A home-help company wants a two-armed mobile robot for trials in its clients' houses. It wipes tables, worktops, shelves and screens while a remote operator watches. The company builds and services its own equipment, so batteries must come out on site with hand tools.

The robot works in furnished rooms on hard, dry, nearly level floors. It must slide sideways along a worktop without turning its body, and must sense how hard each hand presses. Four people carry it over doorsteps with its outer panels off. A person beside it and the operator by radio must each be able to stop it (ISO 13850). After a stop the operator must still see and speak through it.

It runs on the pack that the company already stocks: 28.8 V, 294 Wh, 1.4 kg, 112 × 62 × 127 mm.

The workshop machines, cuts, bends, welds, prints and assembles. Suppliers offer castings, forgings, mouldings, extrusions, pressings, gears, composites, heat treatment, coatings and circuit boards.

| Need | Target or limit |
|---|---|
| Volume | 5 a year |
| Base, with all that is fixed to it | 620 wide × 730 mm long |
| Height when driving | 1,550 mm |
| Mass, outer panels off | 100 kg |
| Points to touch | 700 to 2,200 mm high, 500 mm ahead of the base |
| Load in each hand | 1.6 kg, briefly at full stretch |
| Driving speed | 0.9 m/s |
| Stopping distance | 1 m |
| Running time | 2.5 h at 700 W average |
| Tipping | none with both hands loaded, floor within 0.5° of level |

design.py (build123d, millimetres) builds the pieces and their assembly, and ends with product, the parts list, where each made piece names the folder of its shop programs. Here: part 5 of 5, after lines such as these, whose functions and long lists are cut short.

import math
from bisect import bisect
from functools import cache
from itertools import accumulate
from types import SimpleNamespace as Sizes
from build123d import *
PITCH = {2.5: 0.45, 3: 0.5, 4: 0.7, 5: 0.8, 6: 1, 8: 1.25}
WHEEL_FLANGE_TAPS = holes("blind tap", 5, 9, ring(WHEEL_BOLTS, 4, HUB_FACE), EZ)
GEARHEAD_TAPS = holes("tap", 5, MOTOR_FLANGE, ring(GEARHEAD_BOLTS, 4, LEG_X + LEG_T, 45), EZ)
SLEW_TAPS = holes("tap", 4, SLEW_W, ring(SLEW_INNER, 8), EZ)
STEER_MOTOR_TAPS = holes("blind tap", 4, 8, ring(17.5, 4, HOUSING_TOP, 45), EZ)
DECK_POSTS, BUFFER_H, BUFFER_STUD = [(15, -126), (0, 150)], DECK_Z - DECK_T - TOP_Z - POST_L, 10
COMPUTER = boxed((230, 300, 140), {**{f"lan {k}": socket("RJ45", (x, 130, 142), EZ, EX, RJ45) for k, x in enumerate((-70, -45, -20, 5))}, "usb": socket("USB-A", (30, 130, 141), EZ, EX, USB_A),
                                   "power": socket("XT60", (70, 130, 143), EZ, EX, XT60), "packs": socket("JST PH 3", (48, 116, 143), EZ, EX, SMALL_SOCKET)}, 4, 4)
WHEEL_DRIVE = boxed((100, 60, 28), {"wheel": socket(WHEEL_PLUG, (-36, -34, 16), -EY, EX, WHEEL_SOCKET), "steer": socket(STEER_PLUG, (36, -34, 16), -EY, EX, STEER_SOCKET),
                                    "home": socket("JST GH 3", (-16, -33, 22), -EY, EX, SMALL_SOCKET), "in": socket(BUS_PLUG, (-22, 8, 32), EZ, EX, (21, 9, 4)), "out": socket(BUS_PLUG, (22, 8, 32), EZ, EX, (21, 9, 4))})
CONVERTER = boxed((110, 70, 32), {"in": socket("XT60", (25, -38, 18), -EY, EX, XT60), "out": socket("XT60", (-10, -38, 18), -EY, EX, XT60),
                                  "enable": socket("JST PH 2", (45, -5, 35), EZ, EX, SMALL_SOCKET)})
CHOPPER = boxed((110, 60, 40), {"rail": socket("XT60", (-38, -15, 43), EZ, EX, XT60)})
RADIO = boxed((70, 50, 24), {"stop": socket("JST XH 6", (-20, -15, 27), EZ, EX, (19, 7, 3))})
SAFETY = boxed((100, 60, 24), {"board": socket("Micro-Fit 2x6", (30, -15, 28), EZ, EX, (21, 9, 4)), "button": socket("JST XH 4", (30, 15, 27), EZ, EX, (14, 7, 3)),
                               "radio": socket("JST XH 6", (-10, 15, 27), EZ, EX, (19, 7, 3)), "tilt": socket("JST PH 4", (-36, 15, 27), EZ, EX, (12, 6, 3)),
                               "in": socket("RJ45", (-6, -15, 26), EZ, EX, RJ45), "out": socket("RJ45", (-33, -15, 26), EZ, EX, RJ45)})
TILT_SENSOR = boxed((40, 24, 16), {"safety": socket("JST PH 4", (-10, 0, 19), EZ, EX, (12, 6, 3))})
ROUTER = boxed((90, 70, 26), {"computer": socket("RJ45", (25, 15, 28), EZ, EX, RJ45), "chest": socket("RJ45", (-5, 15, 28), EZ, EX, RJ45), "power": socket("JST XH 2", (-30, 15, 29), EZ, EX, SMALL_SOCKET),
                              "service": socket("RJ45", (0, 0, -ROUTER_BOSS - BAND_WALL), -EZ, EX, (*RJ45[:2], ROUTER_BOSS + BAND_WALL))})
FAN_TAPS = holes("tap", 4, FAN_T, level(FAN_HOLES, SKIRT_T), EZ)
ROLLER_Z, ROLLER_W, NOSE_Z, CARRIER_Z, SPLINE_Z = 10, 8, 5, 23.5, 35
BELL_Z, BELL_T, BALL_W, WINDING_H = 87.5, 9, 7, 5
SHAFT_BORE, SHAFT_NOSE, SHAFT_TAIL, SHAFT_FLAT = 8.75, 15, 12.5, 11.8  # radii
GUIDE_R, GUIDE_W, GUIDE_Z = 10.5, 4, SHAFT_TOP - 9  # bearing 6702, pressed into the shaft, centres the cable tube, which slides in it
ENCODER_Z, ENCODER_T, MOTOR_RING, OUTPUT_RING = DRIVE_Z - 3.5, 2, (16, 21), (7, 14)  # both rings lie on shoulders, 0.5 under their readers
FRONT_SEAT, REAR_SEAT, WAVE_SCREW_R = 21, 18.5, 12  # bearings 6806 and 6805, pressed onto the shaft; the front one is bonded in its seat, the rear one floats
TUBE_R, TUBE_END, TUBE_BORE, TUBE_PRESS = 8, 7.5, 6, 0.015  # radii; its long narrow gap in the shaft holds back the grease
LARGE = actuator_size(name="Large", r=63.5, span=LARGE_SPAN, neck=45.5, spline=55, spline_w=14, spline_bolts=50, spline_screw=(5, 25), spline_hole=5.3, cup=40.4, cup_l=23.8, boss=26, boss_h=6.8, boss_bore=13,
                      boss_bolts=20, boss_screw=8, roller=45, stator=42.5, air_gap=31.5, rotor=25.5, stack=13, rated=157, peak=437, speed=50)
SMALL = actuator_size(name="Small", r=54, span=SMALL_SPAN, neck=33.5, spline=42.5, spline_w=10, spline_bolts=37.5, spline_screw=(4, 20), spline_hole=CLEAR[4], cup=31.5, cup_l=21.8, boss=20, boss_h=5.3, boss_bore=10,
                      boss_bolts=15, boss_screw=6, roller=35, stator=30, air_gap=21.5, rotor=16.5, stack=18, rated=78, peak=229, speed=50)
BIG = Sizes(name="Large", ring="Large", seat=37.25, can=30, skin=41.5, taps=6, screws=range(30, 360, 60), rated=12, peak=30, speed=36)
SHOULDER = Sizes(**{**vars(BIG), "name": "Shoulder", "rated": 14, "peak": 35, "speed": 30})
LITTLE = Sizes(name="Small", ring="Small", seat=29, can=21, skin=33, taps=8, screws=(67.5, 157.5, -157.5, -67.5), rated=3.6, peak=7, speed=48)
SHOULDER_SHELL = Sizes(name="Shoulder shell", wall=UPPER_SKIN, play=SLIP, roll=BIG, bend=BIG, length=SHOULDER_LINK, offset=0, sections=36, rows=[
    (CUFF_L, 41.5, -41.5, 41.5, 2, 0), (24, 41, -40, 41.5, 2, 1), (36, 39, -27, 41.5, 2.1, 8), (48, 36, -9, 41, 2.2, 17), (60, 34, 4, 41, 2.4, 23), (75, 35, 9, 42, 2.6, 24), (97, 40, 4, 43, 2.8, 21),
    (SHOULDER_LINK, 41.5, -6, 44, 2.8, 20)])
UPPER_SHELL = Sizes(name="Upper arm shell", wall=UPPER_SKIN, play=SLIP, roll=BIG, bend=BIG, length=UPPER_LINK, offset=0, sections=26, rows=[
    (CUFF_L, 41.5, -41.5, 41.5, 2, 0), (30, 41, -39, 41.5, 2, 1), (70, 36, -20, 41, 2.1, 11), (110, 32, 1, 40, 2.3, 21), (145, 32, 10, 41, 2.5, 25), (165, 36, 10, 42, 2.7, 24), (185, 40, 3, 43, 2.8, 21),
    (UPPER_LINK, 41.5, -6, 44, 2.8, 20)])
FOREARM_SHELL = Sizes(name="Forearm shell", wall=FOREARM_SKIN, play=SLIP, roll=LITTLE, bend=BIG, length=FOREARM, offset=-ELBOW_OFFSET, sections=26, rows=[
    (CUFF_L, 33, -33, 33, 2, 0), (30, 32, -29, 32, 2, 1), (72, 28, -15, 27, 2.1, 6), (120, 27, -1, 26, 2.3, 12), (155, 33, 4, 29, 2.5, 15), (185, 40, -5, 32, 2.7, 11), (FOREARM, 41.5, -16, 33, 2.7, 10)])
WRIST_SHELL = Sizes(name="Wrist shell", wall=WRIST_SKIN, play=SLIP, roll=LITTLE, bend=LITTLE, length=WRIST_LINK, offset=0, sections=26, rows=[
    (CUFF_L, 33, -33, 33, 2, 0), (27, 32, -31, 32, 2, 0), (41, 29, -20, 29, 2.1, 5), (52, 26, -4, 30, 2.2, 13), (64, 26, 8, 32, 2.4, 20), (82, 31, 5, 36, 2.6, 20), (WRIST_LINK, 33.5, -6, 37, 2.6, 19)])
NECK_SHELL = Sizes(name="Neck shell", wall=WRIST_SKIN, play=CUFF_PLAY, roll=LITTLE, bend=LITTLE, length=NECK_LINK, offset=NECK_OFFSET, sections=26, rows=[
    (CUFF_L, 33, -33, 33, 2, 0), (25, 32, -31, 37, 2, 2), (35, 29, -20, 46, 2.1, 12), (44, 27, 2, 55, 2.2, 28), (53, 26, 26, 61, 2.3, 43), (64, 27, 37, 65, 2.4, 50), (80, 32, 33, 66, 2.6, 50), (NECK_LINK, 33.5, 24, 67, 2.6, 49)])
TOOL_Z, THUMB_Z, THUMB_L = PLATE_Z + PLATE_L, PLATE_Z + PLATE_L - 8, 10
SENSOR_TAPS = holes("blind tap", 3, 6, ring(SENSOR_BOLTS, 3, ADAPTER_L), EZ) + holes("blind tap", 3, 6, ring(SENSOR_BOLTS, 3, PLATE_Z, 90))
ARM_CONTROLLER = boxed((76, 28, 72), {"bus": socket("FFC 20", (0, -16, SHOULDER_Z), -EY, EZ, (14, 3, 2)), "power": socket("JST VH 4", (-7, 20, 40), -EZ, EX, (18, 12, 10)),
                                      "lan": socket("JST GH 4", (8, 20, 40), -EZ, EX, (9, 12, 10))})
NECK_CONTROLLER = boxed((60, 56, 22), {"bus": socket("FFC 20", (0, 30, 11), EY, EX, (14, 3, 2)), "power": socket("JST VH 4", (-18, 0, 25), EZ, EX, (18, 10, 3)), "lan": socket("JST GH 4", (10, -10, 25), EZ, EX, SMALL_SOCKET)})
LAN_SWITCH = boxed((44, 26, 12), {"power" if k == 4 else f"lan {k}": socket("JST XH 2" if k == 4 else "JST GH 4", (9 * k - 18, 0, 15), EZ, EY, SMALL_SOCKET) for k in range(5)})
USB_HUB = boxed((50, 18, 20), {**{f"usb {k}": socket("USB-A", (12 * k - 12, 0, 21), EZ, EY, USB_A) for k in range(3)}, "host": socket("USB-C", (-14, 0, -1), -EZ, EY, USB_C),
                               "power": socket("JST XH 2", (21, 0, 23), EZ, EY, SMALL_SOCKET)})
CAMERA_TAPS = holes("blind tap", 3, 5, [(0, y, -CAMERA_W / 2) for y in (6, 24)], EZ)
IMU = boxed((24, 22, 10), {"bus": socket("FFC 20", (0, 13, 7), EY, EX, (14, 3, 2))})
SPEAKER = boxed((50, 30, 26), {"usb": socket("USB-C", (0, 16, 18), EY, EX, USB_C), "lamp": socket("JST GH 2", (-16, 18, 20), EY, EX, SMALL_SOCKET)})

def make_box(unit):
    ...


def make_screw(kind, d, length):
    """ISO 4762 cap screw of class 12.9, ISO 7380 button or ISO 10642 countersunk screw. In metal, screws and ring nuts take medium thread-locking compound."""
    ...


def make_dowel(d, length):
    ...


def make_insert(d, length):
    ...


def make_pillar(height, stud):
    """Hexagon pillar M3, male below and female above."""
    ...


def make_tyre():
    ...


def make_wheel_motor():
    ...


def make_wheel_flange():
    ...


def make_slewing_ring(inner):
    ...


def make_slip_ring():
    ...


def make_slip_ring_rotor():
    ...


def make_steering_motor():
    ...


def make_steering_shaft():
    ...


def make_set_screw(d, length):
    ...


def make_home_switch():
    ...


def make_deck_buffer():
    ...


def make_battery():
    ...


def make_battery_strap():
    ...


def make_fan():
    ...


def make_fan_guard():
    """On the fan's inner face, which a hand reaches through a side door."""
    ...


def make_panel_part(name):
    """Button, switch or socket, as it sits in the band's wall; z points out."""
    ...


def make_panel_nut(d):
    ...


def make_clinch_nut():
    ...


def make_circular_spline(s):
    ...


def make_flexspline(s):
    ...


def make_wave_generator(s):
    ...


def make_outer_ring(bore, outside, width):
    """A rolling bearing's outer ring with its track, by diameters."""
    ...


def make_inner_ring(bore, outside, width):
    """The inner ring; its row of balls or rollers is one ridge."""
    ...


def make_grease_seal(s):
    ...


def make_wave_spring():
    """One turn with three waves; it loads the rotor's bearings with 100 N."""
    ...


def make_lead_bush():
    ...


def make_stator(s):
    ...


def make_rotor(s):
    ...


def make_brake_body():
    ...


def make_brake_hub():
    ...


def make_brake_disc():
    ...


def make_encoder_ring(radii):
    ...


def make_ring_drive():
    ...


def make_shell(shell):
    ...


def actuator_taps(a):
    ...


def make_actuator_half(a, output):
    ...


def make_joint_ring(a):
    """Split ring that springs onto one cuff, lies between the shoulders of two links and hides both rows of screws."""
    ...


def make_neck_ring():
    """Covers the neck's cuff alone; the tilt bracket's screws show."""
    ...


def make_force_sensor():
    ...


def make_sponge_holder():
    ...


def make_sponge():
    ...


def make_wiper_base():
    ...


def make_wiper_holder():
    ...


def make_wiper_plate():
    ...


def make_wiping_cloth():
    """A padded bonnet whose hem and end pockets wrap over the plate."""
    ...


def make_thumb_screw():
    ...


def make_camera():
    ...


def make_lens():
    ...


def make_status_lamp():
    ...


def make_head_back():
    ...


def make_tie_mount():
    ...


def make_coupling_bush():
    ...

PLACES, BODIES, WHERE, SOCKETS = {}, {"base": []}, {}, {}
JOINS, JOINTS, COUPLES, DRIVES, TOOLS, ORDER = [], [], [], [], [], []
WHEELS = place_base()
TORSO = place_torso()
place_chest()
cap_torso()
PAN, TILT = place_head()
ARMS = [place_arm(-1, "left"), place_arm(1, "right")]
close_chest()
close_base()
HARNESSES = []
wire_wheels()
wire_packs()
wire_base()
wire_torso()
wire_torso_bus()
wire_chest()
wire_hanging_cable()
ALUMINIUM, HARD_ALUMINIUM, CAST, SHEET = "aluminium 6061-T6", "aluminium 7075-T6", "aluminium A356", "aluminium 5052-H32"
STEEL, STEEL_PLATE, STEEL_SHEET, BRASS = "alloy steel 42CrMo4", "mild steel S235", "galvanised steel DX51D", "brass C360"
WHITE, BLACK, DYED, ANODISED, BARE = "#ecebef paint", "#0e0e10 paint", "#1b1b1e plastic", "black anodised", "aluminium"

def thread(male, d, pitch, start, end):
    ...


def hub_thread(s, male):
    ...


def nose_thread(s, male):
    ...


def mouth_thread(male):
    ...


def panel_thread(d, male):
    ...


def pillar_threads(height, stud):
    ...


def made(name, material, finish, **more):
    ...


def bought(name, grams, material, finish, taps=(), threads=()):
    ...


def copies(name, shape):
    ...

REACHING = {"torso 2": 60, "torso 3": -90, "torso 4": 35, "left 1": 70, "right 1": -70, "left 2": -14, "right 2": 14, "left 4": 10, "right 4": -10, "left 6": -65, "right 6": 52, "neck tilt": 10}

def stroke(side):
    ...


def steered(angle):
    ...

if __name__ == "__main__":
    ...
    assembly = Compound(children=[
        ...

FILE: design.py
        *copies("Head back", make_head_back()),  # Head back
        *copies("Shoulder shell", make_shell(SHOULDER_SHELL)),  # Shoulder shell
        *copies("Upper arm shell", make_shell(UPPER_SHELL)),  # Upper arm shell
        *copies("Forearm shell", make_shell(FOREARM_SHELL)),  # Forearm shell
        *copies("Wrist shell", make_shell(WRIST_SHELL)),  # Wrist shell
        *copies("Neck shell", make_shell(NECK_SHELL)),  # Neck shell
        *copies("Large joint ring", make_joint_ring(BIG)),  # Large joint ring
        *copies("Small joint ring", make_joint_ring(LITTLE)),  # Small joint ring
        *copies("Neck ring", make_neck_ring()),  # Neck ring
        *copies("Sponge holder", make_sponge_holder()),  # Sponge holder
        *copies("Wiper base", make_wiper_base()),  # Wiper base
        *copies("Wiper holder", make_wiper_holder()),  # Wiper holder
        *copies("Wiper plate", make_wiper_plate()),  # Wiper plate
        *copies("Slewing outer ring", make_slewing_ring(False)),  # Slewing outer ring
        *copies("Slewing inner ring", make_slewing_ring(True)),  # Slewing inner ring
        *copies("Wheel gearmotor", make_wheel_motor()),  # Wheel gearmotor
        *copies("Wheel gearmotor flange", make_wheel_flange()),  # Wheel gearmotor flange
        *copies("Steering gearmotor", make_steering_motor()),  # Steering gearmotor
        *copies("Steering gearmotor shaft", make_steering_shaft()),  # Steering gearmotor shaft
        *copies("Tyre", make_tyre()),  # Tyre
        *copies("Home switch", make_home_switch()),  # Home switch
        *copies("Slip ring", make_slip_ring()),  # Slip ring
        *copies("Slip ring rotor", make_slip_ring_rotor()),  # Slip ring rotor
        *copies("Battery", make_battery()),  # Battery
        *copies("Battery strap", make_battery_strap()),  # Battery strap
        *copies("Computer", make_box(COMPUTER)),  # Computer
        *copies("Wheel drive", make_box(WHEEL_DRIVE)),  # Wheel drive
        *copies("Converter", make_box(CONVERTER)),  # Converter
        *copies("Brake chopper", make_box(CHOPPER)),  # Brake chopper
        *copies("Radio stop", make_box(RADIO)),  # Radio stop
        *copies("Safety controller", make_box(SAFETY)),  # Safety controller
        *copies("Tilt sensor", make_box(TILT_SENSOR)),  # Tilt sensor
        *copies("Router", make_box(ROUTER)),  # Router
        *copies("Fan", make_fan()),  # Fan
        *copies("Stop button", make_panel_part("Stop button")),  # Stop button
        *copies("Key switch", make_panel_part("Key switch")),  # Key switch
        *copies("Charge socket", make_panel_part("Charge socket")),  # Charge socket
        *copies("Panel nut M22", make_panel_nut(22)),  # Panel nut M22
        *copies("Panel nut M16", make_panel_nut(16)),  # Panel nut M16
        *copies("Large circular spline", make_circular_spline(LARGE)),  # Large circular spline
        *copies("Large flexspline", make_flexspline(LARGE)),  # Large flexspline
        *copies("Large wave generator", make_wave_generator(LARGE)),  # Large wave generator
        *copies("Large stator", make_stator(LARGE)),  # Large stator
        *copies("Large rotor", make_rotor(LARGE)),  # Large rotor
        *copies("Large roller bearing outer ring", make_outer_ring(2 * LARGE.roller, 2 * LARGE.race, ROLLER_W)),  # Large roller bearing outer ring
        *copies("Large roller bearing inner ring", make_inner_ring(2 * LARGE.roller, 2 * LARGE.race, ROLLER_W)),  # Large roller bearing inner ring
        *copies("Large grease seal", make_grease_seal(LARGE)),  # Large grease seal
        *copies("Small circular spline", make_circular_spline(SMALL)),  # Small circular spline
        *copies("Small flexspline", make_flexspline(SMALL)),  # Small flexspline
        *copies("Small wave generator", make_wave_generator(SMALL)),  # Small wave generator
        *copies("Small stator", make_stator(SMALL)),  # Small stator
        *copies("Small rotor", make_rotor(SMALL)),  # Small rotor
        *copies("Small roller bearing outer ring", make_outer_ring(2 * SMALL.roller, 2 * SMALL.race, ROLLER_W)),  # Small roller bearing outer ring
        *copies("Small roller bearing inner ring", make_inner_ring(2 * SMALL.roller, 2 * SMALL.race, ROLLER_W)),  # Small roller bearing inner ring
        *copies("Small grease seal", make_grease_seal(SMALL)),  # Small grease seal
        *copies("Front bearing outer ring", make_outer_ring(2 * SHAFT_NOSE, 2 * FRONT_SEAT, BALL_W)),  # Front bearing outer ring
        *copies("Rear bearing outer ring", make_outer_ring(2 * SHAFT_TAIL, 2 * REAR_SEAT, BALL_W)),  # Rear bearing outer ring
        *copies("Front bearing inner ring", make_inner_ring(2 * SHAFT_NOSE, 2 * FRONT_SEAT, BALL_W)),  # Front bearing inner ring
        *copies("Rear bearing inner ring", make_inner_ring(2 * SHAFT_TAIL, 2 * REAR_SEAT, BALL_W)),  # Rear bearing inner ring
        *copies("Wave spring", make_wave_spring()),  # Wave spring
        *copies("Guide bearing outer ring", make_outer_ring(2 * TUBE_END, 2 * GUIDE_R, GUIDE_W)),  # Guide bearing outer ring
        *copies("Guide bearing inner ring", make_inner_ring(2 * TUBE_END, 2 * GUIDE_R, GUIDE_W)),  # Guide bearing inner ring
        *copies("Brake", make_brake_body()),  # Brake
        *copies("Brake disc", make_brake_disc()),  # Brake disc
        *copies("Brake hub", make_brake_hub()),  # Brake hub
        *copies("Motor encoder ring", make_encoder_ring(MOTOR_RING)),  # Motor encoder ring
        *copies("Output encoder ring", make_encoder_ring(OUTPUT_RING)),  # Output encoder ring
        *copies("Ring drive", make_ring_drive()),  # Ring drive
        *copies("Shoulder actuator", make_actuator_half(SHOULDER, False)),  # Shoulder actuator
        *copies("Shoulder actuator output", make_actuator_half(SHOULDER, True)),  # Shoulder actuator output
        *copies("Large actuator", make_actuator_half(BIG, False)),  # Large actuator
        *copies("Large actuator output", make_actuator_half(BIG, True)),  # Large actuator output
        *copies("Small actuator", make_actuator_half(LITTLE, False)),  # Small actuator
        *copies("Small actuator output", make_actuator_half(LITTLE, True)),  # Small actuator output
        *copies("Force sensor", make_force_sensor()),  # Force sensor
        *copies("Arm controller", make_box(ARM_CONTROLLER)),  # Arm controller
        *copies("Neck controller", make_box(NECK_CONTROLLER)),  # Neck controller
        *copies("Network switch", make_box(LAN_SWITCH)),  # Network switch
        *copies("USB hub", make_box(USB_HUB)),  # USB hub
        *copies("Camera", make_camera()),  # Camera
        *copies("Lens", make_lens()),  # Lens
        *copies("Inertial unit", make_box(IMU)),  # Inertial unit
        *copies("Speakerphone", make_box(SPEAKER)),  # Speakerphone
        *copies("Status lamp", make_status_lamp()),  # Status lamp
        *copies("Sponge", make_sponge()),  # Sponge
        *copies("Wiping cloth", make_wiping_cloth()),  # Wiping cloth
        *copies("Thumb screw", make_thumb_screw()),  # Thumb screw
        *copies("Pillar 10", make_pillar(10, 6)),  # Pillar 10
        *copies("Pillar 20", make_pillar(20, 8)),  # Pillar 20
        *copies("Insert M3x4", make_insert(3, 4)),  # Insert M3x4
        *copies("Insert M4x6", make_insert(4, 6)),  # Insert M4x6
        *copies("Clinch nut M4", make_clinch_nut()),  # Clinch nut M4
        *copies("Set screw M2.5x8", make_set_screw(2.5, 8)),  # Set screw M2.5x8
        *copies("Set screw M4x6", make_set_screw(4, 6)),  # Set screw M4x6

        *copies("Button screw M3x6", make_screw("button", 3, 6)),  # Button screw M3x6
        *copies("Button screw M3x8", make_screw("button", 3, 8)),  # Button screw M3x8
        *copies("Button screw M4x8", make_screw("button", 4, 8)),  # Button screw M4x8
        *copies("Dowel 4x8", make_dowel(4, 8)),  # Dowel 4x8
        *copies("Dowel 4x10", make_dowel(4, 10)),  # Dowel 4x10
        *copies("Screw M3x6", make_screw("cap", 3, 6)),  # Screw M3x6
        *copies("Screw M3x8", make_screw("cap", 3, 8)),  # Screw M3x8
        *copies("Screw M3x10", make_screw("cap", 3, 10)),  # Screw M3x10
        *copies("Screw M3x16", make_screw("cap", 3, 16)),  # Screw M3x16
        *copies("Screw M3x20", make_screw("cap", 3, 20)),  # Screw M3x20
        *copies("Screw M4x10", make_screw("cap", 4, 10)),  # Screw M4x10
        *copies("Screw M4x12", make_screw("cap", 4, 12)),  # Screw M4x12
        *copies("Screw M4x16", make_screw("cap", 4, 16)),  # Screw M4x16
        *copies("Screw M4x20", make_screw("cap", 4, 20)),  # Screw M4x20
        *copies("Screw M4x35", make_screw("cap", 4, 35)),  # Screw M4x35
        *copies("Screw M5x10", make_screw("cap", 5, 10)),  # Screw M5x10
        *copies("Screw M5x12", make_screw("cap", 5, 12)),  # Screw M5x12
        *copies("Screw M5x16", make_screw("cap", 5, 16)),  # Screw M5x16
        *copies("Screw M5x20", make_screw("cap", 5, 20)),  # Screw M5x20
        *copies("Screw M5x25", make_screw("cap", 5, 25)),  # Screw M5x25
        *copies("Screw M6x16", make_screw("cap", 6, 16)),  # Screw M6x16
        *copies("Screw M6x20", make_screw("cap", 6, 20)),  # Screw M6x20
        *copies("Screw M6x25", make_screw("cap", 6, 25)),  # Screw M6x25
        *copies("Screw M8x25", make_screw("cap", 8, 25)),  # Screw M8x25
        *copies("Sunk screw M3x8", make_screw("sunk", 3, 8)),  # Sunk screw M3x8
        *copies("Tie mount", make_tie_mount()),  # Tie mount
        *copies("Coupling bush", make_coupling_bush()),  # Coupling bush
        *copies("Lead bush", make_lead_bush()),  # Lead bush
        *copies("Deck buffer", make_deck_buffer()),  # Deck buffer
        *copies("Fan guard", make_fan_guard()),  # Fan guard
    ])
    product = {
        "name": "Two-armed household mobile robot",
        "yearly": 5,
        "pieces": {
            "Chassis plate": made("Chassis plate", STEEL_PLATE, "zinc steel"),
            "Top plate": made("Top plate", ALUMINIUM, BARE),
            "Post": made("Post", ALUMINIUM, BARE),
            "Battery tray": made("Battery tray", STEEL_SHEET, "zinc steel"),
            "Pedestal": made("Pedestal", HARD_ALUMINIUM, ANODISED),
            "Fork crown": made("Fork crown", ALUMINIUM, BARE),
            "Fork leg": made("Fork leg", ALUMINIUM, BARE),
            "Wheel hub": made("Wheel hub", ALUMINIUM, BARE),
            "Steering housing": made("Steering housing", ALUMINIUM, BARE),
            "Steering gear": made("Steering gear", STEEL, "blackened steel"),
            "Steering pinion": made("Steering pinion", STEEL, "blackened steel"),
            "Front skirt": made("Front skirt", SHEET, BLACK),
            "Rear skirt": made("Rear skirt", STEEL_SHEET, BLACK),
            "Side door": made("Side door", SHEET, BLACK),
            "Rear hatch": made("Rear hatch", STEEL_SHEET, BLACK),
            "Front left band": made("Front left band", "PA12", WHITE),
            "Front right band": made("Front right band", "PA12", WHITE),
            "Rear left band": made("Rear left band", "PA12", WHITE),
            "Rear right band": made("Rear right band", "PA12", WHITE),
            "Notch liner": made("Notch liner", "PA12", BLACK),
            "Deck": made("Deck", "acrylic", "#0c0d10 plastic"),
            "Deck lug": made("Deck lug", "PA12", DYED),
            "Power board": made("Power board", "FR4", "green plastic"),
            "Chest board": made("Chest board", "FR4", "green plastic"),
            "Large output hub": made("Large output hub", HARD_ALUMINIUM, ANODISED, threads=hub_thread(LARGE, True)),
            "Large ring nut": made("Large ring nut", HARD_ALUMINIUM, ANODISED, threads=hub_thread(LARGE, False)),
            "Large spline carrier": made("Large spline carrier", HARD_ALUMINIUM, ANODISED, threads=nose_thread(LARGE, True)),
            "Large lock ring": made("Large lock ring", HARD_ALUMINIUM, ANODISED, threads=nose_thread(LARGE, False)),
            "Large motor housing": made("Large motor housing", HARD_ALUMINIUM, ANODISED),
            "Large clamp half": made("Large clamp half", HARD_ALUMINIUM, ANODISED),
            "Large cup spacer": made("Large cup spacer", HARD_ALUMINIUM, BARE),
            "Large cup washer": made("Large cup washer", HARD_ALUMINIUM, BARE),
            "Large end bell": made("Large end bell", HARD_ALUMINIUM, BARE),
            "Large rotor shaft": made("Large rotor shaft", STEEL, "steel"),
            "Small output hub": made("Small output hub", HARD_ALUMINIUM, ANODISED, threads=hub_thread(SMALL, True)),
            "Small ring nut": made("Small ring nut", HARD_ALUMINIUM, ANODISED, threads=hub_thread(SMALL, False)),
            "Small spline carrier": made("Small spline carrier", HARD_ALUMINIUM, ANODISED, threads=nose_thread(SMALL, True)),
            "Small lock ring": made("Small lock ring", HARD_ALUMINIUM, ANODISED, threads=nose_thread(SMALL, False)),
            "Small motor housing": made("Small motor housing", HARD_ALUMINIUM, ANODISED),
            "Small clamp half": made("Small clamp half", HARD_ALUMINIUM, ANODISED),
            "Clamp keeper": made("Clamp keeper", "PA12", DYED),
            "Small cup spacer": made("Small cup spacer", HARD_ALUMINIUM, BARE),
            "Small cup washer": made("Small cup washer", HARD_ALUMINIUM, BARE),
            "Small end bell": made("Small end bell", HARD_ALUMINIUM, BARE),
            "Small rotor shaft": made("Small rotor shaft", STEEL, "steel"),
            "Cable tube": made("Cable tube", ALUMINIUM, BARE, threads=mouth_thread(True)),
            "Encoder hub": made("Encoder hub", ALUMINIUM, BARE),
            "Lower elbow": made("Lower elbow", CAST, BLACK),
            "Thigh link": made("Thigh link", CAST, BLACK),
            "Trunk link": made("Trunk link", CAST, BLACK),
            "Upper elbow": made("Upper elbow", CAST, BLACK),
            "Elbow cap": made("Elbow cap", "PA12", WHITE),
            "Large cap": made("Large cap", "PA12", WHITE),
            "Small cap": made("Small cap", "PA12", WHITE),
            "Chest flange": made("Chest flange", ALUMINIUM, ANODISED),
            "Chest plate": made("Chest plate", ALUMINIUM, ANODISED),
            "Shoulder bracket": made("Shoulder bracket", ALUMINIUM, ANODISED),
            "Arm root": made("Arm root", ALUMINIUM, ANODISED),
            "Neck root": made("Neck root", ALUMINIUM, ANODISED),
            "Tilt bracket": made("Tilt bracket", ALUMINIUM, ANODISED),
            "Camera bar": made("Camera bar", ALUMINIUM, ANODISED),
            "Wrist adapter": made("Wrist adapter", ALUMINIUM, ANODISED),
            "Tool plate": made("Tool plate", ALUMINIUM, ANODISED),
            "Chest front cover": made("Chest front cover", "PA12", WHITE),
            "Chest rear cover": made("Chest rear cover", "PA12", WHITE),
            "Hub bush": made("Hub bush", "PA12", DYED),
            "Mouth bush": made("Mouth bush", BRASS, "brass", threads=mouth_thread(False)),
            "Chest tub": made("Chest tub", "PA12", DYED),
            "Cable saddle": made("Cable saddle", "PA12", DYED),
            "Head shell": made("Head shell", "PA12", WHITE),
            "Head back": made("Head back", "PA12", WHITE),
            "Shoulder shell": made("Shoulder shell", CAST, BLACK),
            "Upper arm shell": made("Upper arm shell", CAST, BLACK),
            "Forearm shell": made("Forearm shell", CAST, BLACK),
            "Wrist shell": made("Wrist shell", CAST, BLACK),
            "Neck shell": made("Neck shell", "PA12", BLACK),
            "Large joint ring": made("Large joint ring", "PA12", DYED, flexible=True),
            "Small joint ring": made("Small joint ring", "PA12", DYED, flexible=True),
            "Neck ring": made("Neck ring", "PA12", DYED, flexible=True),
            "Sponge holder": made("Sponge holder", "PA12", "white plastic"),
            "Wiper base": made("Wiper base", "PA12", DYED),
            "Wiper holder": made("Wiper holder", "PA12", DYED),
            "Wiper plate": made("Wiper plate", "PA12", "#35b558 plastic"),
            "Slewing outer ring": bought("bolted crossed roller bearing 35 x 95 x 15, sealed", 380, "bearing steel", "steel"),
            "Slewing inner ring": bought("bolted crossed roller bearing 35 x 95 x 15, sealed", 240, "bearing steel", "steel", SLEW_TAPS),
            "Wheel gearmotor": bought("brushless planetary gear motor 64 mm, 24 V 180 W, 25 to 1, 9 N m, 155 rpm, RS-485 absolute encoder, spring-applied brake 2 N m at the flange", 1500, "steel", ANODISED, GEARHEAD_TAPS),
            "Wheel gearmotor flange": bought("brushless planetary gear motor 64 mm, 24 V 180 W, 25 to 1, 9 N m, 155 rpm, RS-485 absolute encoder, spring-applied brake 2 N m at the flange", 190, "steel", "steel", WHEEL_FLANGE_TAPS),
            "Steering gearmotor": bought("brushless planetary gear motor 42 mm, 24 V 60 W, 43 to 1, 5 N m, 90 rpm, battery-free multi-turn absolute encoder", 640, "steel", ANODISED, STEER_MOTOR_TAPS),
            "Steering gearmotor shaft": bought("brushless planetary gear motor 42 mm, 24 V 60 W, 43 to 1, 5 N m, 90 rpm, battery-free multi-turn absolute encoder", 16, "steel", "steel"),
            "Tyre": bought("polyurethane rubber tyre 125 x 36, for bonding to a 100 rim", 180, "rubber", "grey rubber"),
            "Home switch": bought("inductive proximity sensor, plain barrel 4 x 27, 10 to 36 V", 3, "stainless steel", "steel"),
            "Slip ring": bought("capsule slip ring 30 x 56 with flange, gold contacts, 3 x 10 A and 7 x 2 A for RS-485, screened leads", 55, "aluminium", ANODISED),
            "Slip ring rotor": bought("capsule slip ring 30 x 56 with flange, gold contacts, 3 x 10 A and 7 x 2 A for RS-485, screened leads", 20, "brass", DYED),
            "Battery": bought("lithium-ion battery BB-2590, 28.8 V 294 Wh, with protection circuit, thermistor and MR30 cap", 1400, "ABS", "#8a7d5c plastic"),
            "Battery strap": bought("hook and loop strap 25 mm", 18, "fabric", "black fabric"),
            "Computer": bought("computer, 18 cores, graphics card, four Ethernet ports, SMBus, own fans, 18 to 36 V 450 W", 7000, "steel", "dark grey paint"),
            "Wheel drive": bought("two-axis EtherCAT servo drive with brake output, safe speed and safe torque off, 12 to 60 V, 2 x 10 A, 26 A peak", 260, "aluminium", "blue paint"),
            "Converter": bought("DC converter, 18 to 36 V in, 24 V 300 W out, off unless its enable input is fed", 420, "aluminium", BARE),
            "Brake chopper": bought("brake chopper with its 0.8 ohm resistor and thermal cut-out, 12 to 60 V, set to 34.5 V, 1.5 kW peak", 380, "aluminium", ANODISED),
            "Radio stop": bought("radio emergency stop receiver, 9 to 36 V, two safety contacts", 110, "ABS", "yellow plastic"),
            "Safety controller": bought("programmable two-channel safety controller, Safety over EtherCAT master, with delayed outputs and contactor monitoring, 18 to 36 V", 160, "ABS", "yellow plastic"),
            "Tilt sensor": bought("two-channel safety inclinometer, two axes, CANopen Safety, 9 to 36 V", 30, "aluminium", ANODISED),
            "Router": bought("Wi-Fi 6 router with inner aerials and three Ethernet ports, 9 to 50 V 6 W", 130, "ABS", DYED),
            "Fan": bought("axial fan 80 x 80 x 25, 24 V 2 W, tapped M4", 85, "PBT", DYED, FAN_TAPS),
            "Stop button": bought("emergency stop button 22 mm, 40 mm head, latching, 2 NC, 36 V 3 A", 50, "PA6", "red plastic", threads=panel_thread(22, True)),
            "Key switch": bought("key switch 22 mm, off, on and sprung start, 2 NO, 36 V 3 A", 55, "PA6", DYED, threads=panel_thread(22, True)),
            "Charge socket": bought("round panel socket 16 mm, 2 pins, 60 V 10 A", 20, "zinc", "chrome", threads=panel_thread(16, True)),
            "Panel nut M22": bought("panel ring nut M22 x 1", 2, "PA6", DYED, threads=panel_thread(22, False)),
            "Panel nut M16": bought("panel ring nut M16 x 1", 2, "PA6", DYED, threads=panel_thread(16, False)),
            "Large circular spline": bought("strain wave reducer, cup component set 32, high torque, hollow, 160 to 1, 178 N m", 445, "alloy steel", "steel"),
            "Large flexspline": bought("strain wave reducer, cup component set 32, high torque, hollow, 160 to 1, 178 N m", 178, "alloy steel", "steel"),
            "Large wave generator": bought("strain wave reducer, cup component set 32, high torque, hollow, 160 to 1, 178 N m", 267, "alloy steel", "steel"),
            "Large stator": bought("frameless torque motor 85 x 13 with MR30 lead, 23 over the windings, bore 51, 1.4 N m", 335, "laminated silicon steel", "copper"),
            "Large rotor": bought("frameless torque motor 85 x 13 with MR30 lead, 23 over the windings, bore 51, 1.4 N m", 110, "steel", "steel"),
            "Large roller bearing outer ring": bought("slim crossed roller bearing 90 x 106 x 8", 65, "bearing steel", "steel"),
            "Large roller bearing inner ring": bought("slim crossed roller bearing 90 x 106 x 8", 55, "bearing steel", "steel"),
            "Large grease seal": bought("radial grease seal 95 x 101 x 4", 4, "rubber NBR", "black rubber"),
            "Small circular spline": bought("strain wave reducer, cup component set 25, high torque, hollow, 160 to 1, 87 N m", 210, "alloy steel", "steel"),
            "Small flexspline": bought("strain wave reducer, cup component set 25, high torque, hollow, 160 to 1, 87 N m", 84, "alloy steel", "steel"),
            "Small wave generator": bought("strain wave reducer, cup component set 25, high torque, hollow, 160 to 1, 87 N m", 126, "alloy steel", "steel"),
            "Small stator": bought("frameless torque motor 60 x 18 with MR30 lead, 28 over the windings, bore 33, 0.7 N m", 215, "laminated silicon steel", "copper"),
            "Small rotor": bought("frameless torque motor 60 x 18 with MR30 lead, 28 over the windings, bore 33, 0.7 N m", 70, "steel", "steel"),
            "Small roller bearing outer ring": bought("slim crossed roller bearing 70 x 86 x 8", 52, "bearing steel", "steel"),
            "Small roller bearing inner ring": bought("slim crossed roller bearing 70 x 86 x 8", 45, "bearing steel", "steel"),
            "Small grease seal": bought("radial grease seal 75 x 81 x 4", 4, "rubber NBR", "black rubber"),
            "Front bearing outer ring": bought("sealed ball bearing 30 x 42 x 7", 13, "bearing steel", "steel"),
            "Rear bearing outer ring": bought("sealed ball bearing 25 x 37 x 7", 11, "bearing steel", "steel"),
            "Front bearing inner ring": bought("sealed ball bearing 30 x 42 x 7", 12, "bearing steel", "steel"),
            "Rear bearing inner ring": bought("sealed ball bearing 25 x 37 x 7", 10, "bearing steel", "steel"),
            "Wave spring": {**bought("wave spring for a 37 bearing seat, strip 3.5 x 0.45, free height 4.1, 100 N at a height of 2", 1, "spring steel", "steel"), "flexible": True},
            "Guide bearing outer ring": bought("sealed ball bearing 15 x 21 x 4", 2, "bearing steel", "steel"),
            "Guide bearing inner ring": bought("sealed ball bearing 15 x 21 x 4", 1.5, "bearing steel", "steel"),
            "Brake": bought("spring-applied brake 2 N m, 24 V 6 W, hollow, 62 x 14", 135, "steel", "zinc steel"),
            "Brake disc": bought("spring-applied brake 2 N m, 24 V 6 W, hollow, 62 x 14", 12, "steel", "blackened steel"),
            "Brake hub": bought("spring-applied brake 2 N m, 24 V 6 W, hollow, 62 x 14", 13, "steel", "blackened steel"),
            "Motor encoder ring": bought("absolute magnetic encoder ring 42 x 2, bore 32", 9, "steel", "blackened steel"),
            "Output encoder ring": bought("absolute magnetic encoder ring 28 x 2, bore 14", 7, "steel", "blackened steel"),
            "Ring drive": bought("hollow EtherCAT servo drive 64 mm with two encoder readers, brake output, safe position and safe torque off, 14 to 60 V, 10 A, 26 A peak", 55, "FR4", "green plastic"),
            "Shoulder actuator": bought("ring actuator 74.5 mm, brushless, strain wave 160 to 1, torque sensor, drive and slip ring, 24 V, 14 N m", 340, "aluminium", BARE, actuator_taps(SHOULDER)),
            "Shoulder actuator output": bought("ring actuator 74.5 mm, brushless, strain wave 160 to 1, torque sensor, drive and slip ring, 24 V, 14 N m", 230, "aluminium", BARE, actuator_taps(SHOULDER)),
            "Large actuator": bought("ring actuator 74.5 mm, brushless, strain wave 136 to 1, torque sensor, drive and slip ring, 24 V, 12 N m", 340, "aluminium", BARE, actuator_taps(BIG)),
            "Large actuator output": bought("ring actuator 74.5 mm, brushless, strain wave 136 to 1, torque sensor, drive and slip ring, 24 V, 12 N m", 230, "aluminium", BARE, actuator_taps(BIG)),
            "Small actuator": bought("ring actuator 58 mm, brushless, strain wave 110 to 1, torque sensor, drive and slip ring, 24 V, 3.6 N m", 215, "aluminium", BARE, actuator_taps(LITTLE)),
            "Small actuator output": bought("ring actuator 58 mm, brushless, strain wave 110 to 1, torque sensor, drive and slip ring, 24 V, 3.6 N m", 142, "aluminium", BARE, actuator_taps(LITTLE)),
            "Force sensor": bought("six-axis force and torque sensor 45 x 16, RS-485, 24 V", 92, "stainless steel", "steel", SENSOR_TAPS),
            "Arm controller": bought("arm controller, Ethernet to actuator bus, wired quick-stop input, 24 V, own logic supply 18 to 36 V", 210, "aluminium", ANODISED),
            "Neck controller": bought("two-actuator controller, Ethernet to actuator bus, wired quick-stop input, 24 V, own logic supply 18 to 36 V", 100, "aluminium", ANODISED),
            "Network switch": bought("miniature Ethernet switch, four ports, 5 to 60 V", 25, "aluminium", "blue paint"),
            "USB hub": bought("USB 3 hub, three ports, own supply 7 to 48 V, 10 W", 35, "aluminium", ANODISED),
            "Camera": bought("USB 3 camera, 5 megapixels, C mount, 29 mm", 55, "aluminium", ANODISED, CAMERA_TAPS, threads=[thread(False, 25.4, 0.794, (0, 0, 0), (0, 4, 0))]),
            "Lens": bought("fisheye lens, C mount, 146 x 123 degrees", 70, "aluminium", "#08080a plastic", threads=[thread(True, 25.4, 0.794, (0, 0, 0), (0, 0, -3.5))]),
            "Inertial unit": bought("inertial measurement unit, RS-485, 24 V", 15, "aluminium", "red paint"),
            "Speakerphone": bought("USB speaker and microphone module, 2 W", 45, "ABS", DYED),
            "Status lamp": bought("LED light bar 27 x 4, red, 5 V, with leads", 1, "PC", "#8c1c24 plastic"),
            "Sponge": bought("cloth-covered sponge 84 x 100 x 30", 12, "foam", "#8f8790 fabric"),
            "Wiping cloth": bought("padded wiping bonnet 190 x 90", 20, "fabric", "white fabric"),
            "Thumb screw": bought("thumb screw M5 x 10, steel, with a knurled nylon head of 15", 3, "steel", DYED, threads=[thread(True, 5, PITCH[5], (0, 0, 0), (0, 0, -THUMB_L))]),
            "Pillar 10": bought("hexagon pillar M3 x 10, male and female", 2.5, "brass", "brass", threads=pillar_threads(10, 6)),
            "Pillar 20": bought("hexagon pillar M3 x 20, male and female", 4.5, "brass", "brass", threads=pillar_threads(20, 8)),
            "Insert M3x4": {"bought": "INSERT M3x4"},
            "Insert M4x6": {"bought": "INSERT M4x6"},
            "Clinch nut M4": {"bought": "CLINCH M4"},
            "Set screw M2.5x8": {"bought": "ISO4026 M2.5x8"},
            "Set screw M4x6": {"bought": "ISO4026 M4x6"},
            "Button screw M3x6": {"bought": "ISO7380 M3x6", "finish": "steel"},
            "Button screw M3x8": {"bought": "ISO7380 M3x8", "finish": "blackened steel"},
            "Button screw M4x8": {"bought": "ISO7380 M4x8", "finish": "blackened steel"},
            "Dowel 4x8": {"bought": "ISO2338 4x8"},
            "Dowel 4x10": {"bought": "ISO2338 4x10"},
            "Screw M3x6": {"bought": "ISO4762 M3x6", "finish": "blackened steel"},
            "Screw M3x8": {"bought": "ISO4762 M3x8", "finish": "blackened steel"},
            "Screw M3x10": {"bought": "ISO4762 M3x10", "finish": "blackened steel"},
            "Screw M3x16": {"bought": "ISO4762 M3x16", "finish": "blackened steel"},
            "Screw M3x20": {"bought": "ISO4762 M3x20", "finish": "steel"},
            "Screw M4x10": {"bought": "ISO4762 M4x10", "finish": "blackened steel"},
            "Screw M4x12": {"bought": "ISO4762 M4x12", "finish": "blackened steel"},
            "Screw M4x16": {"bought": "ISO4762 M4x16", "finish": "blackened steel"},
            "Screw M4x20": {"bought": "ISO4762 M4x20", "finish": "blackened steel"},
            "Screw M4x35": {"bought": "ISO4762 M4x35", "finish": "blackened steel"},
            "Screw M5x10": {"bought": "ISO4762 M5x10", "finish": "blackened steel"},
            "Screw M5x12": {"bought": "ISO4762 M5x12", "finish": "blackened steel"},
            "Screw M5x16": {"bought": "ISO4762 M5x16", "finish": "blackened steel"},
            "Screw M5x20": {"bought": "ISO4762 M5x20", "finish": "blackened steel"},
            "Screw M5x25": {"bought": "ISO4762 M5x25", "finish": "blackened steel"},
            "Screw M6x16": {"bought": "ISO4762 M6x16", "finish": "blackened steel"},
            "Screw M6x20": {"bought": "ISO4762 M6x20", "finish": "blackened steel"},
            "Screw M6x25": {"bought": "ISO4762 M6x25", "finish": "blackened steel"},
            "Screw M8x25": {"bought": "ISO4762 M8x25", "finish": "blackened steel"},
            "Sunk screw M3x8": {"bought": "ISO10642 M3x8", "finish": "blackened steel"},
            "Tie mount": bought("self-adhesive cable tie mount 19 x 19", 1, "PA6", DYED),
            "Coupling bush": bought("rubber bush 24 x 12 x 10", 4, "rubber EPDM", "black rubber"),
            "Lead bush": bought("rubber cable bush 6.5 x 9, bore 4", 0.3, "rubber FKM", "black rubber"),
            "Deck buffer": bought("rubber buffer 20 x 15 with a stud M6 x 10", 11, "rubber", "black rubber", threads=[thread(True, 6, PITCH[6], (0, 0, 0), (0, 0, -BUFFER_STUD))]),
            "Fan guard": bought("finger guard for an 80 fan, holes 71.5 square", 12, "steel", "zinc steel"),
        },
        "bodies": BODIES,
        "joins": JOINS,
        "joints": JOINTS,
        "couples": COUPLES,
        "drives": DRIVES,
        "tools": TOOLS,
        "rolls": {"along": [0, -1, 0], "wheels": [[m.name + " wheel", m.tyre] for m in WHEELS]},
        "order": ORDER,
        "harnesses": HARNESSES,
        "show": [
            {"move": {"roll": 300, **REACHING}, "seconds": 2},
            {"move": {**stroke(1), **steered(45)}, "seconds": 0.8},
            {"move": {**stroke(-1), **steered(90)}, "seconds": 1.2},
            {"move": {**stroke(0), **steered(0)}, "seconds": 0.8},
            {"move": {"roll": 0, **dict.fromkeys(REACHING, 0)}, "seconds": 2},
        ],
        "spec": {"grams": 100000, "volts": 28.8, "watts": 700, "run_hours": 2.5},
    }
